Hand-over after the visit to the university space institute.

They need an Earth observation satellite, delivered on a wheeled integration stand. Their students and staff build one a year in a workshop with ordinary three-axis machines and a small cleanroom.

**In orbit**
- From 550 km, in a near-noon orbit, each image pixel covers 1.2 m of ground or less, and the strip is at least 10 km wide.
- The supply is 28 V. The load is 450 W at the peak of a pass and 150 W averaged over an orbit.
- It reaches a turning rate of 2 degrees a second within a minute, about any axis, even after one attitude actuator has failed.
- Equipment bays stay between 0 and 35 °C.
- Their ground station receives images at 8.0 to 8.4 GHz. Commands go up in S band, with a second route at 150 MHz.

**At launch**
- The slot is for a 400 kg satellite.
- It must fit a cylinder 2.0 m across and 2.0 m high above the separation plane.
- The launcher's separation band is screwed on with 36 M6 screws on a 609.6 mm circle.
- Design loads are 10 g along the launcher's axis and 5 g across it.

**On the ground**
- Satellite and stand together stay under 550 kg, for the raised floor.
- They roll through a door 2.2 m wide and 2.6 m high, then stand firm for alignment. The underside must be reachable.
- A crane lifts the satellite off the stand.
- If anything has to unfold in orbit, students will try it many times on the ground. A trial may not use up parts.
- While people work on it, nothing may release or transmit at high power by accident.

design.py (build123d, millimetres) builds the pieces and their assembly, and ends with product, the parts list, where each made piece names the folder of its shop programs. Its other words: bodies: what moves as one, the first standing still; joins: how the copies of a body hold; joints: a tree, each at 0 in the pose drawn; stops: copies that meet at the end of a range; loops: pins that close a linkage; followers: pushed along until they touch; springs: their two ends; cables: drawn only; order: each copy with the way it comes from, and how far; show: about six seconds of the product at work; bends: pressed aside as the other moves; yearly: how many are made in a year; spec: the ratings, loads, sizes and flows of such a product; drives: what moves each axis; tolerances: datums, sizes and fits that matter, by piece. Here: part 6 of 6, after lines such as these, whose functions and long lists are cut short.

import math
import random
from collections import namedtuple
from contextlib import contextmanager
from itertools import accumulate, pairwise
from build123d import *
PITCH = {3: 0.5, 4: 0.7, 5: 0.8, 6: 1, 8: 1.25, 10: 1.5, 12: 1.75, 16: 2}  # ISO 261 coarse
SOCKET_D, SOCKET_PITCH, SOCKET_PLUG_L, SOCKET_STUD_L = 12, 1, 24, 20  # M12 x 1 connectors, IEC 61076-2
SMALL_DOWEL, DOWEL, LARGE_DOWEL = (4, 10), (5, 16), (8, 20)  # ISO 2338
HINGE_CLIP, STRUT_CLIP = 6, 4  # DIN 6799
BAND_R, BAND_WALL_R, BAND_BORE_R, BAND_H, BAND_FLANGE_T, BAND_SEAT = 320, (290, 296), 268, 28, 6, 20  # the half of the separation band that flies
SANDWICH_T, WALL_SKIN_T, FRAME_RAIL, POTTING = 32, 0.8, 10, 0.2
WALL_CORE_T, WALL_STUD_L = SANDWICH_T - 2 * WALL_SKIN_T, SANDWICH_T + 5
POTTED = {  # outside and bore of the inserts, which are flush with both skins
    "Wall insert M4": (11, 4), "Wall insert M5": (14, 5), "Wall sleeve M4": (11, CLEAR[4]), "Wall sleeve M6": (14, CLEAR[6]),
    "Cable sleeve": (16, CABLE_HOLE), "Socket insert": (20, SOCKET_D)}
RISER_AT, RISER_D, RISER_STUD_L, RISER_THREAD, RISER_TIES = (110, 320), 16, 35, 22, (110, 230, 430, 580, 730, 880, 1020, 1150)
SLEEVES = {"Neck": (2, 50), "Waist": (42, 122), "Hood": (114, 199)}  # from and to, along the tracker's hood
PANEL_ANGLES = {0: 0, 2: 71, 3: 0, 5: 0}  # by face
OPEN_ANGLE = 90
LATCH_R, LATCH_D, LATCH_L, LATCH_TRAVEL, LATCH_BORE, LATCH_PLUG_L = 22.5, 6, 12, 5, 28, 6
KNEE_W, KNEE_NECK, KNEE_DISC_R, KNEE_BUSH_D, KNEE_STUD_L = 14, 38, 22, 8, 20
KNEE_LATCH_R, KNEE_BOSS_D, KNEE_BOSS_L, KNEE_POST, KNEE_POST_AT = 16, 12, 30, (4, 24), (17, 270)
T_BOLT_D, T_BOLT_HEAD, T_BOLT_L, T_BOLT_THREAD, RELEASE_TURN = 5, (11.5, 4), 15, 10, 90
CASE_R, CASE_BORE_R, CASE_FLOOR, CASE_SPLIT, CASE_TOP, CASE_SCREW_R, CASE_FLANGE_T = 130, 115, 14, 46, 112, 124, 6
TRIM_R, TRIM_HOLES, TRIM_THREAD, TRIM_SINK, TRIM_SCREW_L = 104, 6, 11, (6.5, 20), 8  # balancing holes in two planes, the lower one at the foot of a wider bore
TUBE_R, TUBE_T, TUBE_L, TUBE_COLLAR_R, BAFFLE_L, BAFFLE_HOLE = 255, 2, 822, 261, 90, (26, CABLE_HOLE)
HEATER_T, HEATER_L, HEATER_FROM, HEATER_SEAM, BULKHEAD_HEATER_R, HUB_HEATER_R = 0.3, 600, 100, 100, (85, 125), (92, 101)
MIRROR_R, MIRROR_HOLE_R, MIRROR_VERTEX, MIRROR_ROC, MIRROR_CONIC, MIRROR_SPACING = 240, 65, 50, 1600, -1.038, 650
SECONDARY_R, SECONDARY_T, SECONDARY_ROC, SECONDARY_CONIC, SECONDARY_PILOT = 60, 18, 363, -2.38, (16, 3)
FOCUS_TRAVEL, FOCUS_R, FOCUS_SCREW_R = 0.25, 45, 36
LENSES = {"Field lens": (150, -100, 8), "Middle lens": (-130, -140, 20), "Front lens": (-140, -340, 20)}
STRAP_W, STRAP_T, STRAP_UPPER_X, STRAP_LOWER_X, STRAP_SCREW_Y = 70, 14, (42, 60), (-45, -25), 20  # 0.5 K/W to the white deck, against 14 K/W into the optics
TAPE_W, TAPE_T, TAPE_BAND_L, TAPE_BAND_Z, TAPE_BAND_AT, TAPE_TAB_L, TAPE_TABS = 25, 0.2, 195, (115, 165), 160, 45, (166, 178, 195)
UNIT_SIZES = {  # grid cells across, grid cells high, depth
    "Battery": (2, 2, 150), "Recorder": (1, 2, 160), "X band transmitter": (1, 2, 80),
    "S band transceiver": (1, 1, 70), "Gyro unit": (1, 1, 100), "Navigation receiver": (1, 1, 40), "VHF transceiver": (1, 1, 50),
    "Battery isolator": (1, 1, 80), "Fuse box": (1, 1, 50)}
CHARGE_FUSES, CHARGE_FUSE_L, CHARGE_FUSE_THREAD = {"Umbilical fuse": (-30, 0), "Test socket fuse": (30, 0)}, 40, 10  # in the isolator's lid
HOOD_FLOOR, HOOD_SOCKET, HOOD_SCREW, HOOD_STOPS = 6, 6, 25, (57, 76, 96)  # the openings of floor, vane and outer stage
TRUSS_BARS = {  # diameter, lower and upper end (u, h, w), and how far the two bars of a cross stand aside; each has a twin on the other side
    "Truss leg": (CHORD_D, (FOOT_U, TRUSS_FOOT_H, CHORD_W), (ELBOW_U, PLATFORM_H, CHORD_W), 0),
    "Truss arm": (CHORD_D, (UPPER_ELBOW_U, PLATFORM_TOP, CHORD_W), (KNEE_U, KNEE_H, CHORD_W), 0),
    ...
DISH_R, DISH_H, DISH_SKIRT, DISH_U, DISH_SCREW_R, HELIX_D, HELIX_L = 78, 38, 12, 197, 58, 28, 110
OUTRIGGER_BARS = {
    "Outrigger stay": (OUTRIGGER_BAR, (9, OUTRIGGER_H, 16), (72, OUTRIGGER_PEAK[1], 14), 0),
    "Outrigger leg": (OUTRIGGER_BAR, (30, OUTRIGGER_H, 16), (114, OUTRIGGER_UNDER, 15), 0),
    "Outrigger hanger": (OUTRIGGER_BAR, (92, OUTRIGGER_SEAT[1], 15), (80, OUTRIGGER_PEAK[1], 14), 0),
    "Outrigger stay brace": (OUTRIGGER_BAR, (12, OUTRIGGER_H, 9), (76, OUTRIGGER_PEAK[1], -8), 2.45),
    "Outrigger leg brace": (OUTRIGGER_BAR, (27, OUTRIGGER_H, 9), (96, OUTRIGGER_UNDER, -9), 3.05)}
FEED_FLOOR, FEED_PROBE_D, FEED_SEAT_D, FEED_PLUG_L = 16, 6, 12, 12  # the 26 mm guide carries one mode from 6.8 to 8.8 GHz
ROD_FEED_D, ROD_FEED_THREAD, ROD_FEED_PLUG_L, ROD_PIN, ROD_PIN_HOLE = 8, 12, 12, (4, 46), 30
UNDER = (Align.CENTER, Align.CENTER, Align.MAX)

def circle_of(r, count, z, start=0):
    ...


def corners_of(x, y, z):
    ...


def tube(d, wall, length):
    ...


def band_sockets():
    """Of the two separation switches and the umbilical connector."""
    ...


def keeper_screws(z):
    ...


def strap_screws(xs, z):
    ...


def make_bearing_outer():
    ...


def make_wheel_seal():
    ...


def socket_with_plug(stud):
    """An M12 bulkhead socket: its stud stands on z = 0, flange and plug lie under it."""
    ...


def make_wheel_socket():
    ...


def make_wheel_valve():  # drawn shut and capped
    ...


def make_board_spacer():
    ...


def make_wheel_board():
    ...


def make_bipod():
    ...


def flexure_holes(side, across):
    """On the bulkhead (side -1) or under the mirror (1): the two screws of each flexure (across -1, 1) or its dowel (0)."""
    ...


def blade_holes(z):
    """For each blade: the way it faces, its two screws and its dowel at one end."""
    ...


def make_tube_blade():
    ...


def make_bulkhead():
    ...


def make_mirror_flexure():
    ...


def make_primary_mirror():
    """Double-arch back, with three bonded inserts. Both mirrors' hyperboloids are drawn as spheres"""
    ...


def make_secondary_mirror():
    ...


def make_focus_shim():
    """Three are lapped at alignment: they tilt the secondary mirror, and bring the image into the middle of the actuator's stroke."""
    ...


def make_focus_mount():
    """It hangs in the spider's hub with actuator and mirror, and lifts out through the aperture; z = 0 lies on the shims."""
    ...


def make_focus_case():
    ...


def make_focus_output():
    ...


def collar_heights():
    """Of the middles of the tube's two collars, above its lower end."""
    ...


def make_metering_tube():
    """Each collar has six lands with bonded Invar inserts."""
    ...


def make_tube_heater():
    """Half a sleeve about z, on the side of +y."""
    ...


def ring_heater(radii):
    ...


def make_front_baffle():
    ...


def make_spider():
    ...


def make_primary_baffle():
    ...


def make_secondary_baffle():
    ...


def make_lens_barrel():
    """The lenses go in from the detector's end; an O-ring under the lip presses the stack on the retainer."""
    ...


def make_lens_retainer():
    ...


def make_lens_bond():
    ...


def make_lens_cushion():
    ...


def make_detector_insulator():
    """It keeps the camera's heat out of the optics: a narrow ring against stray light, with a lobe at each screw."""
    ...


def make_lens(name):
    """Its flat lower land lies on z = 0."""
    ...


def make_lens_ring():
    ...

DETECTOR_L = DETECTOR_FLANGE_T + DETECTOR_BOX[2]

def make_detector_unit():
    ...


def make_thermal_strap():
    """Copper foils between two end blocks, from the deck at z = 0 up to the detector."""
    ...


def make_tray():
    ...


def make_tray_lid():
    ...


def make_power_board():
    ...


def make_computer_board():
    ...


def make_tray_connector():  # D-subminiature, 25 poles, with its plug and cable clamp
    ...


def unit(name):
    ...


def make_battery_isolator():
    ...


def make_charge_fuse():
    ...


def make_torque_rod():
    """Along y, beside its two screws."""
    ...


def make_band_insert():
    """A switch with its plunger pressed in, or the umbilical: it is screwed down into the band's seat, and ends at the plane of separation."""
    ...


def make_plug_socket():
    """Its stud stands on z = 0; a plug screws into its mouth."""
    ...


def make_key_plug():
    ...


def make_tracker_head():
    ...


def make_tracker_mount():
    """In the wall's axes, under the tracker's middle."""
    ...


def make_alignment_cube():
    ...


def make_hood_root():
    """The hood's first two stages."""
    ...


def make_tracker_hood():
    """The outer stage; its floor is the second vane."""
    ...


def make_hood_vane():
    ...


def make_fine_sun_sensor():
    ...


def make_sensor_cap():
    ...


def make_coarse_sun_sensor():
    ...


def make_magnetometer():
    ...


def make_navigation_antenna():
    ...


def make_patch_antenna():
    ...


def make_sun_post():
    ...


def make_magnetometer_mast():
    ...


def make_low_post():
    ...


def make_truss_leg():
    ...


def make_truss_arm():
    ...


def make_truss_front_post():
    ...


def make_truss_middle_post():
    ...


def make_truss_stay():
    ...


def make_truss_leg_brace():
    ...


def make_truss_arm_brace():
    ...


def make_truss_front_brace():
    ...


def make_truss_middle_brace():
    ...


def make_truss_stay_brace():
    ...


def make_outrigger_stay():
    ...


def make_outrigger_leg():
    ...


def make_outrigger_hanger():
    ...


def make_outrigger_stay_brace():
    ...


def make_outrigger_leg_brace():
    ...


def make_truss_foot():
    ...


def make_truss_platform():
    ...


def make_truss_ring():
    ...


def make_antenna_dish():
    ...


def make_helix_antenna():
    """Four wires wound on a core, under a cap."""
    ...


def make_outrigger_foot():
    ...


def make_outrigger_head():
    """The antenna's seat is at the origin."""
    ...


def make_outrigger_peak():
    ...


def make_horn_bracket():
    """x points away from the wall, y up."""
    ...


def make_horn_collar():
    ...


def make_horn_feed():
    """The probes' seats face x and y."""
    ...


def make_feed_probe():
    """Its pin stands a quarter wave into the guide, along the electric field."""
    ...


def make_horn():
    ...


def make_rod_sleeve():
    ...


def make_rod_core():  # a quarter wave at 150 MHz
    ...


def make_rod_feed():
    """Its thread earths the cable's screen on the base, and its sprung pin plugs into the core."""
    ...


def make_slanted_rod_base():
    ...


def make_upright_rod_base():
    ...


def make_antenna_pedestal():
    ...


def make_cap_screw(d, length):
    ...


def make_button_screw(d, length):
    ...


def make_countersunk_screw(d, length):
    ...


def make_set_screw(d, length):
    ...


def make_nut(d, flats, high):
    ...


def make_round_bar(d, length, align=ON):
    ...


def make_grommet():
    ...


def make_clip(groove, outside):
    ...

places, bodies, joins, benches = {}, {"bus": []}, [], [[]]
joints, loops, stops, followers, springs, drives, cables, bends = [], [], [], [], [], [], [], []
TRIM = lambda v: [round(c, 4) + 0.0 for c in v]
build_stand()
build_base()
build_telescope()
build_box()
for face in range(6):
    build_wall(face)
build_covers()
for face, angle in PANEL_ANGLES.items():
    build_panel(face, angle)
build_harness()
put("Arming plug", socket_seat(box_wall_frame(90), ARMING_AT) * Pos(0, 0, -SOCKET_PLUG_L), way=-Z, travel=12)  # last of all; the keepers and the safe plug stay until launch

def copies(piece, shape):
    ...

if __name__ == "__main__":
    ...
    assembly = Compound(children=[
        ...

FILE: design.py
        *copies("Wheel bearing outer", make_bearing_outer()),  # Wheel bearing outer
        *copies("Wheel seal", make_wheel_seal()),  # Wheel seal
        *copies("Wheel socket", make_wheel_socket()),  # Wheel socket
        *copies("Wheel valve", make_wheel_valve()),  # Wheel valve
        *copies("Board spacer", make_board_spacer()),  # Board spacer
        *copies("Wheel board", make_wheel_board()),  # Wheel board
        *copies("Bipod", make_bipod()),  # Bipod
        *copies("Bulkhead", make_bulkhead()),  # Bulkhead
        *copies("Mirror flexure", make_mirror_flexure()),  # Mirror flexure
        *copies("Primary mirror", make_primary_mirror()),  # Primary mirror
        *copies("Secondary mirror", make_secondary_mirror()),  # Secondary mirror
        *copies("Focus case", make_focus_case()),  # Focus case
        *copies("Focus output", make_focus_output()),  # Focus output
        *copies("Focus shim", make_focus_shim()),  # Focus shim
        *copies("Focus mount", make_focus_mount()),  # Focus mount
        *copies("Metering tube", make_metering_tube()),  # Metering tube
        *copies("Tube heater", make_tube_heater()),  # Tube heater
        *copies("Bulkhead heater", ring_heater(BULKHEAD_HEATER_R)),  # Bulkhead heater
        *copies("Hub heater", ring_heater(HUB_HEATER_R)),  # Hub heater
        *copies("Tube blade", make_tube_blade()),  # Tube blade
        *copies("Front baffle", make_front_baffle()),  # Front baffle
        *copies("Spider", make_spider()),  # Spider
        *copies("Primary baffle", make_primary_baffle()),  # Primary baffle
        *copies("Secondary baffle", make_secondary_baffle()),  # Secondary baffle
        *copies("Lens barrel", make_lens_barrel()),  # Lens barrel
        *copies("Field lens", make_lens("Field lens")),  # Field lens
        *copies("Middle lens", make_lens("Middle lens")),  # Middle lens
        *copies("Front lens", make_lens("Front lens")),  # Front lens
        *copies("Lens ring", make_lens_ring()),  # Lens ring
        *copies("Lens retainer", make_lens_retainer()),  # Lens retainer
        *copies("Lens bond", make_lens_bond()),  # Lens bond
        *copies("Lens cushion", make_lens_cushion()),  # Lens cushion
        *copies("Detector insulator", make_detector_insulator()),  # Detector insulator
        *copies("Detector unit", make_detector_unit()),  # Detector unit
        *copies("Thermal strap", make_thermal_strap()),  # Thermal strap
        *copies("Tray", make_tray()),  # Tray
        *copies("Tray lid", make_tray_lid()),  # Tray lid
        *copies("Power board", make_power_board()),  # Power board
        *copies("Computer board", make_computer_board()),  # Computer board
        *copies("Tray connector", make_tray_connector()),  # Tray connector
        *copies("Battery", unit("Battery")),  # Battery
        *copies("Recorder", unit("Recorder")),  # Recorder
        *copies("X band transmitter", unit("X band transmitter")),  # X band transmitter
        *copies("S band transceiver", unit("S band transceiver")),  # S band transceiver
        *copies("Gyro unit", unit("Gyro unit")),  # Gyro unit
        *copies("Navigation receiver", unit("Navigation receiver")),  # Navigation receiver
        *copies("VHF transceiver", unit("VHF transceiver")),  # VHF transceiver
        *copies("Battery isolator", make_battery_isolator()),  # Battery isolator
        *copies("Umbilical fuse", make_charge_fuse()),  # Umbilical fuse
        *copies("Test socket fuse", make_charge_fuse()),  # Test socket fuse
        *copies("Fuse box", unit("Fuse box")),  # Fuse box
        *copies("Torque rod", make_torque_rod()),  # Torque rod
        *copies("Separation switch", make_band_insert()),  # Separation switch
        *copies("Arming plug", make_key_plug()),  # Arming plug
        *copies("Arming socket", make_plug_socket()),  # Arming socket
        *copies("Safe plug", make_key_plug()),  # Safe plug
        *copies("Safe socket", make_plug_socket()),  # Safe socket
        *copies("Umbilical connector", make_band_insert()),  # Umbilical connector
        *copies("Test socket", socket_with_plug(SOCKET_STUD_L)),  # Test socket
        *copies("Wall socket", socket_with_plug(WALL_STUD_L)),  # Wall socket
        *copies("Tracker head", make_tracker_head()),  # Tracker head
        *copies("Tracker mount", make_tracker_mount()),  # Tracker mount
        *copies("Alignment cube", make_alignment_cube()),  # Alignment cube
        *copies("Hood root", make_hood_root()),  # Hood root
        *copies("Tracker hood", make_tracker_hood()),  # Tracker hood
        *copies("Hood vane", make_hood_vane()),  # Hood vane
        *copies("Fine sun sensor", make_fine_sun_sensor()),  # Fine sun sensor
        *copies("Sensor cap", make_sensor_cap()),  # Sensor cap
        *copies("Coarse sun sensor", make_coarse_sun_sensor()),  # Coarse sun sensor
        *copies("Magnetometer", make_magnetometer()),  # Magnetometer
        *copies("Navigation antenna", make_navigation_antenna()),  # Navigation antenna
        *copies("Patch antenna", make_patch_antenna()),  # Patch antenna
        *copies("Telemetry patch", make_navigation_antenna()),  # Telemetry patch
        *copies("Sun post", make_sun_post()),  # Sun post
        *copies("Magnetometer mast", make_magnetometer_mast()),  # Magnetometer mast
        *copies("Low post", make_low_post()),  # Low post
        *copies("Truss foot", make_truss_foot()),  # Truss foot
        *copies("Truss ring", make_truss_ring()),  # Truss ring
        *copies("Truss platform", make_truss_platform()),  # Truss platform
        *copies("Truss leg", make_truss_leg()),  # Truss leg
        *copies("Truss arm", make_truss_arm()),  # Truss arm
        *copies("Truss front post", make_truss_front_post()),  # Truss front post
        *copies("Truss middle post", make_truss_middle_post()),  # Truss middle post
        *copies("Truss stay", make_truss_stay()),  # Truss stay
        *copies("Truss leg brace", make_truss_leg_brace()),  # Truss leg brace
        *copies("Truss arm brace", make_truss_arm_brace()),  # Truss arm brace
        *copies("Truss front brace", make_truss_front_brace()),  # Truss front brace
        *copies("Truss middle brace", make_truss_middle_brace()),  # Truss middle brace
        *copies("Truss stay brace", make_truss_stay_brace()),  # Truss stay brace
        *copies("Antenna dish", make_antenna_dish()),  # Antenna dish
        *copies("Helix antenna", make_helix_antenna()),  # Helix antenna
        *copies("Outrigger foot", make_outrigger_foot()),  # Outrigger foot

        *copies("Outrigger head", make_outrigger_head()),  # Outrigger head
        *copies("Outrigger peak", make_outrigger_peak()),  # Outrigger peak
        *copies("Outrigger stay", make_outrigger_stay()),  # Outrigger stay
        *copies("Outrigger leg", make_outrigger_leg()),  # Outrigger leg
        *copies("Outrigger hanger", make_outrigger_hanger()),  # Outrigger hanger
        *copies("Outrigger stay brace", make_outrigger_stay_brace()),  # Outrigger stay brace
        *copies("Outrigger leg brace", make_outrigger_leg_brace()),  # Outrigger leg brace
        *copies("Horn bracket", make_horn_bracket()),  # Horn bracket
        *copies("Horn feed", make_horn_feed()),  # Horn feed
        *copies("Horn collar", make_horn_collar()),  # Horn collar
        *copies("Feed probe", make_feed_probe()),  # Feed probe
        *copies("Horn", make_horn()),  # Horn
        *copies("Rod sleeve", make_rod_sleeve()),  # Rod sleeve
        *copies("Rod core", make_rod_core()),  # Rod core
        *copies("Rod feed", make_rod_feed()),  # Rod feed
        *copies("Slanted rod base", make_slanted_rod_base()),  # Slanted rod base
        *copies("Upright rod base", make_upright_rod_base()),  # Upright rod base
        *copies("Antenna pedestal", make_antenna_pedestal()),  # Antenna pedestal
        *copies("Tie rod M5x180", make_round_bar(5, 180, UNDER)),  # Tie rod M5x180
        *copies("Tie rod M5x100", make_round_bar(5, 100, UNDER)),  # Tie rod M5x100
        *copies("Grommet", make_grommet()),  # Grommet
        *copies("Dowel 4x10", make_round_bar(*SMALL_DOWEL)),  # Dowel 4x10
        *copies("Dowel 4x24", make_round_bar(*KNEE_POST)),  # Dowel 4x24
        *copies("Dowel 8x20", make_round_bar(*LARGE_DOWEL)),  # Dowel 8x20
        *copies("Dowel 5x16", make_round_bar(*DOWEL)),  # Dowel 5x16
        *copies("Washer M5", tube(10, 2.35, 1)),  # Washer M5
        *copies("Set screw M5x8", make_set_screw(5, TRIM_SCREW_L)),  # Set screw M5x8
        *copies("Set screw M6x20", make_set_screw(6, KNEE_STUD_L)),  # Set screw M6x20
        *copies("Set screw M6x35", make_set_screw(6, RISER_STUD_L)),  # Set screw M6x35
        *copies("Set screw M8x6", make_set_screw(8, LATCH_PLUG_L)),  # Set screw M8x6
        *copies("Nut M5", make_nut(5, 8, 4.7)),  # Nut M5
        *copies("Nut M16", make_nut(16, 24, 14.8)),  # Nut M16
        *copies("Thin nut M6", make_nut(6, 10, 3.2)),  # Thin nut M6
        *copies("Thin nut M10", make_nut(10, 16, 5)),  # Thin nut M10
        *copies("Clip 4", make_clip(STRUT_CLIP, 9)),  # Clip 4
        *copies("Clip 6", make_clip(HINGE_CLIP, 12)),  # Clip 6
        *copies("Button screw M4x30", make_button_screw(4, 30)),  # Button screw M4x30
        *copies("Button screw M4x35", make_button_screw(4, 35)),  # Button screw M4x35
        *copies("Button screw M5x35", make_button_screw(5, 35)),  # Button screw M5x35
        *copies("Button screw M10x16", make_button_screw(10, 16)),  # Button screw M10x16
        *copies("Cap screw M3x8", make_cap_screw(3, 8)),  # Cap screw M3x8
        *copies("Cap screw M3x10", make_cap_screw(3, 10)),  # Cap screw M3x10
        *copies("Cap screw M3x12", make_cap_screw(3, 12)),  # Cap screw M3x12
        *copies("Cap screw M3x20", make_cap_screw(3, 20)),  # Cap screw M3x20
        *copies("Cap screw M4x10", make_cap_screw(4, 10)),  # Cap screw M4x10
        *copies("Cap screw M4x12", make_cap_screw(4, 12)),  # Cap screw M4x12
        *copies("Cap screw M4x16", make_cap_screw(4, 16)),  # Cap screw M4x16
        *copies("Cap screw M4x30", make_cap_screw(4, 30)),  # Cap screw M4x30
        *copies("Cap screw M4x35", make_cap_screw(4, 35)),  # Cap screw M4x35
        *copies("Cap screw M4x40", make_cap_screw(4, 40)),  # Cap screw M4x40
        *copies("Cap screw M5x10", make_cap_screw(5, 10)),  # Cap screw M5x10
        *copies("Cap screw M5x12", make_cap_screw(5, 12)),  # Cap screw M5x12
        *copies("Cap screw M5x16", make_cap_screw(5, 16)),  # Cap screw M5x16
        *copies("Cap screw M5x20", make_cap_screw(5, 20)),  # Cap screw M5x20
        *copies("Cap screw M5x25", make_cap_screw(5, 25)),  # Cap screw M5x25
        *copies("Cap screw M5x40", make_cap_screw(5, 40)),  # Cap screw M5x40
        *copies("Cap screw M5x50", make_cap_screw(5, 50)),  # Cap screw M5x50
        *copies("Cap screw M5x60", make_cap_screw(5, 60)),  # Cap screw M5x60
        *copies("Cap screw M5x65", make_cap_screw(5, 65)),  # Cap screw M5x65
        *copies("Cap screw M6x16", make_cap_screw(6, 16)),  # Cap screw M6x16
        *copies("Cap screw M6x20", make_cap_screw(6, 20)),  # Cap screw M6x20
        *copies("Cap screw M6x25", make_cap_screw(6, 25)),  # Cap screw M6x25
        *copies("Cap screw M6x35", make_cap_screw(6, 35)),  # Cap screw M6x35
        *copies("Cap screw M6x40", make_cap_screw(6, 40)),  # Cap screw M6x40
        *copies("Cap screw M8x20", make_cap_screw(8, 20)),  # Cap screw M8x20
        *copies("Cap screw M8x25", make_cap_screw(8, 25)),  # Cap screw M8x25
        *copies("Cap screw M8x30", make_cap_screw(8, 30)),  # Cap screw M8x30
        *copies("Cap screw M8x35", make_cap_screw(8, 35)),  # Cap screw M8x35
        *copies("Cap screw M8x40", make_cap_screw(8, 40)),  # Cap screw M8x40
        *copies("Cap screw M8x50", make_cap_screw(8, 50)),  # Cap screw M8x50
        *copies("Cap screw M10x90", make_cap_screw(10, 90)),  # Cap screw M10x90
        *copies("Countersunk screw M5x16", make_countersunk_screw(5, 16)),  # Countersunk screw M5x16
        *copies("Countersunk screw M12x35", make_countersunk_screw(12, 35)),  # Countersunk screw M12x35
    ])


def made(folder, material, finish, **more):
    return {"folder": folder, "material": material, "finish": finish, **more}


def bought(name, finish, grams, material, **more):
    return {"bought": name, "finish": finish, "grams": grams, "material": material, **more}


def thread(d, start, end, hole=None, pitch=None):
    """A stud on the piece's axis, or a tapped hole at a place."""
    return {"male": not hole, "d": d, "pitch": pitch or PITCH[d], "from": [*(hole or (0, 0)), start], "to": [*(hole or (0, 0)), end]}


def fine(start, end, hole=None):
    return thread(SOCKET_D, start, end, hole, SOCKET_PITCH)


def collar_threads():
    return [{"male": False, "d": 5, "pitch": PITCH[5], "from": TRIM(p), "to": TRIM(Vector(p) - Vector(way) * 10)} for z in collar_heights() for way, points, _ in blade_holes(z) for p in points]


def potted(piece, grams, *threads):
    outside, bore = POTTED[piece]
    return bought(f"honeycomb panel insert {outside} x {SANDWICH_T}, {f'M{bore}' if threads else f'bore {bore}'}, with its potting", "aluminium", grams, "aluminium", threads=list(threads))


def folder_of(name):
    return name.lower().replace(" ", "_")


def shields(square_metres):
    return bought("multilayer insulation, 20 aluminised polyimide films between nets, vented and earthed, cut to size", AMBER, round(350 * square_metres), "polyimide foil and net")


AL_6061, AL_7075, AL_5052, STAINLESS = "aluminium 6061-T6", "aluminium 7075-T6", "aluminium 5052-H32", "stainless steel 304"
SPRING_STEEL, SKIN = "stainless spring steel 301", "carbon fibre sheet 0.5 mm, 70 GPa, cut to size"
FILM, AMBER = "fabric", "#e0a81c plastic"
ALODINE, BLACK = "#b3a98c paint", "black paint"
CASTOR = "swivel castor 100 mm, 300 kg, stem M12 x 35"
RELEASE = "shape-memory rotary latch actuator 28 V 3 A, quarter turn, 1 N m, 2 kN along its shaft, with position switch"
MOTOR = "frameless brushless motor 78 x 16, outer rotor, 28 V 100 W, 0.3 N m, with three Hall sensors"
FOCUS_STAGE = "piezo focus actuator with driver and linear encoder, 28 V, 100 N, stroke 0.5, self-locking"
DAMPER = "rotary viscous damper 3 N m s/rad, with flange and crank"
BAND_THREAD, KEY_THREADS = [fine(0, BAND_SEAT - BAND_H)], [fine(0, SOCKET_STUD_L), fine(-SOCKET_PLUG_L, 10 - SOCKET_PLUG_L, (0, 0))]
HEATER = "with thermistors, thermostat at 20 C and thermal fuse"
NOT_MAGNETIC = "stainless steel 316"
SCREW_STANDARDS = {"Set": "ISO4026", "Cap": "ISO4762", "Button": "ISO7380", "Countersunk": "ISO10642"}
RELEASES = {j["name"]: j["range"][1] for j in joints if j["name"].startswith("release") and j["range"][1]}

product = {
    "name": "Earth observation satellite on its integration stand",
    "yearly": 1,
    "pieces": {
        "Stand plate": made("stand_plate", AL_6061, "aluminium"),
        "Stand leg": made("stand_leg", AL_6061, "aluminium"),
        "Pedestal foot": made("pedestal_foot", AL_6061, "aluminium"),
        "Pedestal": made("pedestal", AL_6061, "aluminium"),
        "Castor stem": bought(CASTOR, "zinc steel", 270, "steel", threads=[thread(12, 0, 35)]),
        "Castor fork": bought(CASTOR, "zinc steel", 850, "steel"),
        "Castor wheel": bought(CASTOR, "black rubber", 330, "PA6"),
        "Levelling foot": bought("levelling foot M16 x 140, pad 70", "stainless steel", 620, "stainless steel", threads=[thread(16, 45, 185)]),
        "Base deck": made("base_deck", AL_7075, "white paint"),
        "Launcher ring": made("launcher_ring", AL_7075, "aluminium"),
        "Separation band": bought("flying half of a 24 inch motorised separation band", "aluminium", 2400, "aluminium",
                                  threads=[fine(-BAND_SEAT, -BAND_H, at) for at in band_sockets()] + [thread(4, -BAND_H, -BAND_SEAT, p[:2]) for p in keeper_screws(0)]),
        "Switch keeper": made("switch_keeper", AL_5052, "red paint"),
        "Corner post": made("corner_post", AL_6061, "aluminium"),
        "Shear web": made("shear_web", AL_7075, "aluminium"),
        "Panel wall": made("panel_wall", AL_6061, "aluminium"),
        "Radiator wall": made("radiator_wall", AL_6061, "aluminium"),
        "Panel wall skin": made("panel_wall_skin", AL_6061, "aluminium"),
        "Radiator wall skin": made("radiator_wall_skin", AL_6061, "aluminium"),
        **{f"{kind} wall core": bought("aluminium honeycomb core 3/16-5056, 30.4 mm, vented, cut to size", "aluminium", 1170, "aluminium") for kind in ("Panel", "Radiator")},
        "Wall insert M4": potted("Wall insert M4", 9, thread(4, 0, SANDWICH_T, (0, 0))),
        "Wall insert M5": potted("Wall insert M5", 14, thread(5, 0, SANDWICH_T, (0, 0))),
        "Wall sleeve M4": potted("Wall sleeve M4", 9),
        "Wall sleeve M6": potted("Wall sleeve M6", 13),
        "Cable sleeve": potted("Cable sleeve", 12),
        "Socket insert": potted("Socket insert", 20, fine(0, SANDWICH_T, (0, 0))),
        "Root insert": made("root_insert", AL_6061, "aluminium"),
        "Tracker insert": made("tracker_insert", AL_6061, "aluminium"),
        "Shoulder deck": made("shoulder_deck", AL_6061, "aluminium"),
        "Box side wall": made("box_side_wall", AL_6061, "aluminium"),
        "Box end wall": made("box_end_wall", AL_6061, "aluminium"),
        "Top deck": made("top_deck", AL_6061, "aluminium"),
        "Lifting block": made("lifting_block", AL_7075, "aluminium"),
        "Lifting eye": bought("swivel eye bolt M16 x 27, rated 1000 kg in every direction", "zinc steel", 300, "steel", threads=[thread(16, 0, -27)]),
        "Earth clamp": bought("spring earth clip, 14 mm jaws", "black plastic", 60, "copper"),
        "Harness tray": made("harness_tray", AL_6061, "aluminium"),
        "Short riser": made("short_riser", AL_6061, "aluminium"),
        "Long riser": made("long_riser", AL_6061, "aluminium"),
        "Tray tie": bought("cable tie 4.8 x 290, ETFE", "#58b0c0 plastic", 2.5, "ETFE", flexible=True),
        "Riser tie": bought("cable tie 4.8 x 140, ETFE", "#58b0c0 plastic", 1.3, "ETFE", flexible=True),
        "Truss tie": bought("cable tie 2.5 x 100, ETFE", "#58b0c0 plastic", 0.3, "ETFE", flexible=True),
        "Tie mount": bought("bonded stand-off tie mount 20 x 20, PEEK, with its cable tie", "#c9b99a plastic", 4, "PEEK"),
        **{f"{kind} blanket": made(folder_of(f"{kind} blanket"), FILM, AMBER)
           for kind in ("Radiator", "Apron", "Left panel", "Right panel", "End", "Antenna", "Side", "Top", "Shoulder", "Base", "Mount", "Head", *SLEEVES)},
        **{name: made(folder_of(name), FILM, AMBER) for name in ("Block band", "Left block cap", "Right block cap")},
        **{f"{kind} shields": shields(area) for kind, area in (("Radiator", 0.5), ("Panel", 0.66), ("End", 0.2), ("Antenna", 0.33), ("Side", 0.35), ("Top", 0.62),
                                                               ("Shoulder", 0.2), ("Base", 0.44))},
        "Radiator": made("radiator", AL_5052, "chrome"),
        "Aperture cover": made("aperture_cover", "PET", "clear"),
        **{name: bought(f"polyimide tape {wide:g} mm, cut to length", "#e8c81e plastic", grams, "polyimide")
           for name, wide, grams in (("Cover band", TAPE_BAND_Z[1] - TAPE_BAND_Z[0], 1), ("Cover tab", TAPE_W, 0.1), ("Cover tape", TAPE_W, 0.2))},
        "Back skin": bought(SKIN, "#2c2d2c plastic", 600, "carbon fibre"),
        "Front skin": bought(f"{SKIN}, faced with polyimide", "#9b2a2e plastic", 650, "carbon fibre"),
        "Honeycomb core": bought("aluminium honeycomb core 3/16-5056, 23 mm, vented, cut to size", "aluminium", 850, "aluminium"),
        "Cell array": bought("199 triple-junction solar cells 80 x 40 with cover glass, interconnected, 36 V 200 W", "#7f1c22 plastic", 760, "glass"),
        "Panel insert": made("panel_insert", AL_6061, "aluminium"),
        "Hold down insert": made("hold_down_insert", AL_6061, "aluminium"),
        "Hinge insert": made("hinge_insert", AL_6061, BLACK),
        "Fitting cap": made("fitting_cap", AL_6061, "white paint"),
        "Hinge cap": made("hinge_cap", AL_5052, ALODINE),
        "Back pad": made("back_pad", AL_6061, "aluminium"),
        "Feedthrough": bought("polyimide tube 6 x 4, cut to 24", "#c88a2e plastic", 0.5, "polyimide"),
        "Bleed strip": bought("polyimide strip with two bleed resistors, from a carbon skin to the array's return", "red plastic", 4, "polyimide"),
        "Array terminal": bought("two-pole solder terminal strip 10 A, polyimide glass, potted", "#c9b99a plastic", 4, "polyimide"),
        "Hinge bracket": made("hinge_bracket", AL_7075, ALODINE),
        "Hinge leaf": made("hinge_leaf", AL_7075, BLACK),
        "Hinge pin": made("hinge_pin", "stainless steel 303", "stainless steel"),
        "Hinge bearing": bought("PTFE-lined spherical plain bearing ISO 12240-1, 8 x 16 x 8", "stainless steel", 7, "stainless steel"),
        "Spring mandrel": made("spring_mandrel", "PTFE", "white plastic"),
        "Stowed hinge spring": made("stowed_hinge_spring", SPRING_STEEL, "stainless steel"),
        "Open hinge spring": made("open_hinge_spring", SPRING_STEEL, "stainless steel"),
        "Stop pin": {"bought": "ISO2338 8x55"},
        "Latch pin": made("latch_pin", "stainless steel 420", "stainless steel"),
        "Latch spring": made("latch_spring", STAINLESS, "stainless steel"),
        "Damper case": bought(DAMPER, "black plastic", 110, "titanium"),
        "Damper crank": bought(DAMPER, "stainless steel", 18, "stainless steel"),
        "Strut clevis": made("strut_clevis", AL_7075, "aluminium"),
        "Hold down plate": made("hold_down_plate", "titanium grade 2", "steel"),
        "T-bolt": made("t_bolt", "stainless steel 303", "stainless steel"),
        "Hold down post": made("hold_down_post", AL_6061, "aluminium"),
        "Release case": bought(RELEASE, "black plastic", 158, "titanium"),
        "Release shaft": bought(RELEASE, "stainless steel", 12, "stainless steel", threads=[thread(T_BOLT_D, 0, -T_BOLT_THREAD - 2, (0, 0))]),
        "Snubber post": made("snubber_post", AL_6061, "aluminium"),
        "Snubber": bought("silicone rubber buffer 30 x 20, 280 N/mm, stud M6 x 10", "black rubber", 24, "silicone rubber", threads=[thread(6, 0, -10)]),
        "Strut rest": made("strut_rest", "phenolic laminate", "black plastic"),
        "Strut pin": made("strut_pin", "stainless steel 303", "stainless steel"),
        "Rod end": bought("PTFE-lined spherical rod end ISO 12240-4 size 6, male M6", "stainless steel", 19, "stainless steel",
                          threads=[{"male": True, "d": 6, "pitch": 1, "from": [14, 0, 0], "to": [36, 0, 0]}]),
        "Knee block": made("knee_block", AL_7075, "aluminium"),
        "Knee disc": made("knee_disc", AL_7075, "aluminium"),
        "Knee bush": bought("PTFE-lined flanged dry bush 6 x 8 x 10", "bronze", 2, "bronze"),
        "Knee pin": made("knee_pin", "stainless steel 303", "stainless steel"),
        "Stowed knee spring": made("stowed_knee_spring", SPRING_STEEL, "stainless steel"),
        "Open knee spring": made("open_knee_spring", SPRING_STEEL, "stainless steel"),
        "Upper strut": made("upper_strut", AL_6061, "copper"),
        "Lower strut": made("lower_strut", AL_6061, "copper"),
        "Strut barrel": made("strut_barrel", AL_6061, "copper"),
        "Wheel bracket": made("wheel_bracket", AL_6061, "aluminium"),
        "Wheel lower case": made("lower_case", AL_6061, "aluminium"),
        "Wheel upper case": made("upper_case", AL_6061, "aluminium"),
        "Bearing housing": made("bearing_housing", "stainless steel 303", "stainless steel"),
        "Wheel shaft": made("wheel_shaft", "stainless steel 303", "stainless steel"),
        "Inner spacer": made("inner_spacer", "stainless steel 303", "stainless steel"),
        "Outer spacer": made("outer_spacer", "stainless steel 303", "stainless steel"),
        "Hub spacer": made("hub_spacer", "stainless steel 303", "stainless steel"),
        "Flywheel": made("flywheel", "brass C360", "brass"),
        "Wheel stator": bought(MOTOR, "copper", 210, "copper"),
        "Wheel rotor": bought(MOTOR, "steel", 150, "steel"),
        # The bearings are of precision class P4, with a phenolic cage soaked in vacuum oil
        "Wheel bearing inner": {"bought": "BEARING 6001", "material": "stainless steel 440C"},
        "Wheel bearing outer": {"bought": "BEARING 6001", "material": "stainless steel 440C"},
        "Wheel seal": {"bought": "ORING 230x3", "material": "rubber FKM"},
        "Wheel socket": bought("hermetic M12 x 1 socket, 5 poles, 12 A, with flange seal and keyed plug", "stainless steel", 35, "stainless steel", threads=[fine(0, CASE_FLOOR + 1)]),
        "Wheel valve": bought("seal-off pump-down valve M12 x 1, with flange seal and cap", "stainless steel", 35, "stainless steel", threads=[fine(0, CASE_FLOOR - 2)]),
        "Board spacer": bought("spacer 6 x 3.2 x 12", "aluminium", 0.7, "aluminium"),
        "Wheel board": made("wheel_board", "FR4", "green plastic"),
        "Bipod": made("bipod", AL_7075, "aluminium"),
        "Bulkhead": made("bulkhead", AL_6061, BLACK),
        "Mirror flexure": made("mirror_flexure", "titanium grade 2", "steel"),
        "Primary mirror": bought(f"primary mirror 480 mm, R {MIRROR_ROC}, conic {MIRROR_CONIC}, glass ceramic, aluminised, with three Invar inserts", "chrome", 18000, "glass",
                                 threads=[thread(5, 0, 14, at) for at in flexure_holes(1, (-1, 1))]),
        "Secondary mirror": bought(f"convex mirror 120 mm, R {SECONDARY_ROC}, conic {SECONDARY_CONIC}, glass ceramic, aluminised", "chrome", 440, "glass"),
        "Focus case": bought(FOCUS_STAGE, "aluminium", 420, "aluminium", threads=[thread(4, 0, -12, p[:2]) for p in circle_of(FOCUS_SCREW_R, 3, 0)]),
        "Focus output": bought(FOCUS_STAGE, "stainless steel", 150, "titanium"),
        "Focus shim": made("focus_shim", AL_5052, "aluminium"),
        "Focus mount": made("focus_mount", AL_6061, BLACK),
        # The tube grows as much as the aluminium between the mirrors shortens their distance
        "Metering tube": bought(f"carbon fibre tube 514 x 510 x {TUBE_L}, lay-up of 1.4 ppm/K along it, with two collars and Invar inserts", "black plastic", 4700, "carbon fibre", threads=collar_threads()),
        "Tube heater": bought(f"polyimide foil heater 28 V 15 W {HEATER}", "#c88a2e plastic", 200, "polyimide"),
        "Bulkhead heater": bought(f"polyimide ring heater 28 V 10 W {HEATER}", "#c88a2e plastic", 20, "polyimide"),
        "Hub heater": bought(f"polyimide ring heater 28 V 8 W {HEATER}", "#c88a2e plastic", 8, "polyimide"),
        "Tube blade": made("tube_blade", "titanium grade 2", "steel"),
        "Front baffle": made("front_baffle", AL_5052, BLACK),
        "Spider": made("spider", AL_6061, BLACK),
        "Primary baffle": made("primary_baffle", AL_6061, BLACK),
        "Secondary baffle": made("secondary_baffle", AL_6061, BLACK),
        "Lens barrel": made("lens_barrel", AL_6061, BLACK),
        **{name: bought(f"fused silica lens 108 mm, radii {upper} and {lower}, {thickness} thick, coated", "clear", grams, "glass")
           for (name, (upper, lower, thickness)), grams in zip(LENSES.items(), (420, 395, 335))},
        "Lens ring": made("lens_ring", "phenolic laminate", "black plastic"),
        "Lens retainer": made("lens_retainer", AL_6061, BLACK),
        "Lens bond": bought("two-part silicone adhesive of low outgassing", "#b5482e plastic", 7, "silicone"),
        "Lens cushion": {"bought": "ORING 104x3", "material": "silicone"},
        "Detector insulator": made("detector_insulator", "phenolic laminate", "black plastic"),
        "Detector unit": bought("TDI line camera, 12288 pixels of 8 um, 17.5 behind the flange, with readout electronics, 28 V 25 W", "gold", 2600, "aluminium",
                                threads=[thread(5, -DETECTOR_L, 13 - DETECTOR_L, p[:2]) for p in strap_screws(STRAP_UPPER_X, 0)]),
        "Thermal strap": bought("copper foil thermal strap 70 x 14 with end blocks", "copper", 2250, "copper", threads=[thread(6, 0, STRAP_T, p[:2]) for p in strap_screws(STRAP_LOWER_X, 0)]),
        "Tray": made("tray", AL_6061, BLACK),
        "Tray lid": made("tray_lid", AL_6061, BLACK),
        "Power board": made("power_board", "FR4", "green plastic"),
        "Computer board": made("computer_board", "FR4", "green plastic"),
        "Tray connector": bought("D-sub socket, 25 poles of 7.5 A, right angle, with screw feet, screw locks, plug and open cable clamp", "zinc steel", 38, "steel"),
        "Battery": bought("lithium-ion battery 7s 25.9 V 40 Ah with 30 A fuse, protection, thermistors and heater", "dark grey paint", 11500, "aluminium"),
        "Recorder": bought("solid-state image recorder 256 Gbit, 28 V 30 W", "black paint", 6500, "aluminium"),
        "X band transmitter": bought("X-band transmitter 300 Mbit/s, 28 V 65 W", "gold", 3400, "aluminium"),
        "S band transceiver": bought("S-band telemetry transceiver, 28 V 12 W", "gold", 1300, "aluminium"),
        "Gyro unit": bought("four-axis fibre-optic gyro, 28 V 8 W", "black paint", 1700, "aluminium"),
        "Navigation receiver": bought("GPS receiver, three antennas, 28 V 5 W", "black paint", 900, "aluminium"),
        "VHF transceiver": bought("VHF transceiver with three-way antenna switch, 28 V 10 W", "gold", 900, "aluminium"),
        "Battery isolator": bought("battery isolator with two contactors 28 V 60 A, in plus and return, their auxiliary contacts, fused coil and sense outlets, and two charging inlets",
                                   "black paint", 1400, "aluminium", threads=[fine(UNIT_SIZES["Battery isolator"][2], UNIT_SIZES["Battery isolator"][2] - CHARGE_FUSE_THREAD - 2, at) for at in CHARGE_FUSES.values()]),
        **{name: bought(f"M12 x 1 inlet with a {amps} A fuse and a blocking diode, 60 V", "black plastic", 30, "aluminium", threads=[fine(0, -CHARGE_FUSE_THREAD)]) for name, amps in zip(CHARGE_FUSES, (2, 5))},
        "Fuse box": bought("fuse box 28 V 60 A, six ways of 15 A", "black paint", 700, "aluminium"),
        "Torque rod": bought("magnetic torque rod 30 A m2, two opposed windings, 28 V 3 W", "black paint", 1800, "copper"),
        "Separation switch": bought("sealed plunger switch M12 x 1, 28 V 5 A", "stainless steel", 45, "stainless steel", threads=BAND_THREAD),
        "Arming plug": bought("M12 x 1 bridging plug, 28 V 5 A", "green plastic", 20, "aluminium", threads=[fine(0, 8)]),
        "Arming socket": bought("M12 x 1 panel socket, 4 poles, 5 A", "stainless steel", 35, "stainless steel", threads=KEY_THREADS),
        "Safe plug": bought("M12 x 1 blank plug, remove before flight", "red plastic", 20, "aluminium", threads=[fine(0, 8)]),
        "Safe socket": bought("M12 x 1 panel socket with a break contact, 28 V 1 A", "stainless steel", 35, "stainless steel", threads=KEY_THREADS),
        "Umbilical connector": bought("M12 x 1 separation connector, flying half, 8 poles, 2 A", "stainless steel", 35, "stainless steel", threads=BAND_THREAD),
        "Test socket": bought("M12 x 1 panel socket with cap, 8 poles, 6 A", "stainless steel", 35, "stainless steel", threads=[fine(0, SOCKET_STUD_L)]),
        "Wall socket": bought("M12 x 1 push-pull bulkhead socket, 5 poles, 12 A, with keyed plug", "stainless steel", 45, "stainless steel", threads=[fine(0, WALL_STUD_L)]),
        "Tracker head": bought("star tracker head, 28 V 4 W", ALODINE, 1100, "aluminium", threads=[thread(4, 0, -10, p[:2]) for p in corners_of(HOOD_SCREW, HOOD_SCREW, 0)]),
        "Tracker mount": made("tracker_mount", AL_6061, "aluminium"),
        "Alignment cube": bought("mirror cube 18 mm", "chrome", 13, "glass"),
        "Hood root": made("hood_root", AL_6061, BLACK),
        "Tracker hood": made("tracker_hood", AL_6061, BLACK),
        "Hood vane": made("hood_vane", AL_5052, BLACK),
        "Fine sun sensor": bought("two-axis fine sun sensor, 28 V", ALODINE, 300, "aluminium"),
        "Sensor cap": bought("vinyl dust cap 26 mm", "#d9d42a plastic", 8, "TPE"),
        "Coarse sun sensor": bought("coarse sun sensor, photodiode", "#e0a040 plastic", 20, "aluminium"),
        "Magnetometer": bought("three-axis fluxgate magnetometer, 28 V", ALODINE, 60, "aluminium"),
        "Navigation antenna": bought("GPS patch antenna 68 mm", "white plastic", 80, "aluminium"),
        "Patch antenna": bought("GPS patch antenna 38 mm under a radome", "white plastic", 25, "aluminium"),
        "Telemetry patch": bought("S-band patch antenna 68 mm", "white plastic", 80, "aluminium"),
        "Sun post": made("sun_post", AL_6061, ALODINE),
        "Magnetometer mast": made("magnetometer_mast", AL_6061, ALODINE),
        "Low post": made("low_post", AL_6061, "aluminium"),
        **{name: made(folder_of(name), AL_6061, ALODINE) for name in ("Truss foot", "Truss platform", "Truss ring", *TRUSS_BARS)},
        "Antenna dish": made("antenna_dish", AL_6061, ALODINE),
        "Helix antenna": bought("S-band quadrifilar helix antenna", "#dcb878 plastic", 70, "brass", threads=[thread(8, 0, DISH_SKIRT - DISH_H - 8)]),
        **{name: made(folder_of(name), AL_6061, ALODINE) for name in ("Outrigger foot", "Outrigger head", "Outrigger peak", *OUTRIGGER_BARS)},
        "Horn bracket": made("horn_bracket", AL_5052, ALODINE),
        "Horn feed": made("horn_feed", AL_6061, ALODINE),
        "Horn collar": made("horn_collar", AL_6061, ALODINE),
        "Feed probe": bought("side-launch waveguide probe for 8.0 to 8.4 GHz, SMA socket, M6", "gold", 6, "brass", threads=[thread(FEED_PROBE_D, 0, 9)]),
        "Horn": made("horn", AL_6061, "brass"),
        "Rod sleeve": made("rod_sleeve", "phenolic laminate", "#d2a679 plastic"),
        "Rod core": made("rod_core", AL_6061, "aluminium"),
        "Rod feed": bought("coaxial antenna feed M8 for 150 MHz, SMA socket, matching coil, sprung 4 mm pin", "gold", 14, "brass", threads=[thread(ROD_FEED_D, 0, ROD_FEED_THREAD)]),
        "Slanted rod base": made("slanted_rod_base", AL_6061, ALODINE),
        "Upright rod base": made("upright_rod_base", AL_6061, ALODINE),
        "Antenna pedestal": made("antenna_pedestal", AL_6061, "aluminium"),
        "Tie rod M5x180": {"bought": "ROD M5x180"},
        "Tie rod M5x100": {"bought": "ROD M5x100"},
        "Grommet": bought("split silicone cable grommet 6 x 11 x 8", "black rubber", 0.6, "silicone"),
        "Dowel 4x10": {"bought": "ISO2338 4x10", "material": NOT_MAGNETIC},
        "Dowel 4x24": {"bought": "ISO2338 4x24"},
        "Dowel 8x20": {"bought": "ISO2338 8x20"},
        "Dowel 5x16": {"bought": "ISO2338 5x16"},
        "Washer M5": {"bought": "ISO7089 M5"},
        "Nut M5": {"bought": "ISO4032 M5"},
        "Nut M16": {"bought": "ISO4032 M16"},
        "Thin nut M6": {"bought": "ISO4035 M6"},
        "Thin nut M10": {"bought": "ISO4035 M10"},
        "Clip 4": {"bought": "DIN6799 4"},
        "Clip 6": {"bought": "DIN6799 6"},
        **{name: {"bought": f"{SCREW_STANDARDS[name.split()[0]]} {name.split()[2]}"} for name in places if " screw " in name},
        "Cap screw M3x10": {"bought": "ISO4762 M3x10", "material": NOT_MAGNETIC},
    },
    "tolerances": {"together": [["Spider", "Focus mount"]]},
    "bodies": bodies,
    "joins": joins,
    "joints": joints,
    "loops": loops,
    "stops": stops,
    "followers": followers,
    "springs": springs,
    "bends": bends,
    "drives": drives,
    # Rails: the 28 V bus (22 to 28.8 V, 25 A) comes from four arrays of 6 A, each through a power board's shunt regulator and diodes, and from two fused batteries.
    # The batteries reach it through the isolator and the fuse box, which gives each of the six power trays its own 15 A way, on three pins and two returns of 7.5 A.
    # One cable from the isolator to tray 5 brings the arming line and a sense pair from the isolator's bus studs, by which the shunt regulators switch at 28.8 and 28.4 V.
    # Links from plug to plug carry CAN, the sense pair, the arming line and the deployment line through the power trays, and CAN alone through the three computer trays.
    # A power board works at up to 10 A and gives six feeds: one of 7 A, an essential one of 1.5 A, and four fused at 5 A. Each board makes its own 3.3 V, a wheel board also 12 V for its gates.
    # The essential feed is on without the board's controller, and its fuse resets itself: trays 1 to 3 feed a computer each, trays 4 to 6 a command receiver each (S band, S band, VHF).
    # Wheel 1 to 4: the 7 A feed of trays 1 to 4 (4.5 A peak), enable (bridged to the feed in the plug) and CAN in one 5 mm cable; the wheel board's bridge drives the phases, measures each one's current both ways and reads the Hall sensors.
    # Release actuators: a 3 A feed each, two to a board, in a 3 mm cable that brings their position switch back. Torque rods: a 0.1 A feed for each winding. Heaters: a feed each, 1.1 A for the tube's.
    # Detector, recorders, radios, gyro, receiver, computers: feed and CAN from the power unit. Detector to recorders to transmitters: LVDS.
    # Trackers, sun sensors, magnetometer and focus actuator: supply and data from the computer, 2.5 mm cable.
    # Antennas, on 50 ohm coaxial lines: a horn probe for each X band transmitter, helix and zenith patch for S band, the rods for VHF, three patches for navigation.
    # There is no stop button. Each separation switch, in series with the arming plug, closes one of the isolator's contactors, in plus and in return; their auxiliary contacts, in series, earth the arming line of the feeds.
    # Release actuators and X band transmitters hang on feeds 5 and 6, which need the deployment line: the arming line through the safe socket, which the safe plug breaks.
    # The test socket and the umbilical charge the batteries behind the open contactors, each through its own fuse and blocking diode at the isolator; the test socket also reaches the computer.
    # Heat: 450 W is the peak of a pass and 150 W the orbit's mean; the radiators, the white deck within the ring, the aperture and the blankets shed that and the sunlight at about 15 C.
    "cables": cables,
    "order": benches[0],
    "show": [
        {"move": RELEASES, "seconds": 0.6},
        {"move": {f"panel {face}": OPEN_ANGLE - angle for face, angle in PANEL_ANGLES.items()}, "seconds": 2.6},
        {"move": {"wheel 1": 1440, "wheel 2": -1440, "wheel 3": 1440, "wheel 4": -1440, "focus": FOCUS_TRAVEL}, "seconds": 3, "steady": True},
    ],
    "spec": {"grams": 479000, "volts": 28, "watts": 450},
}
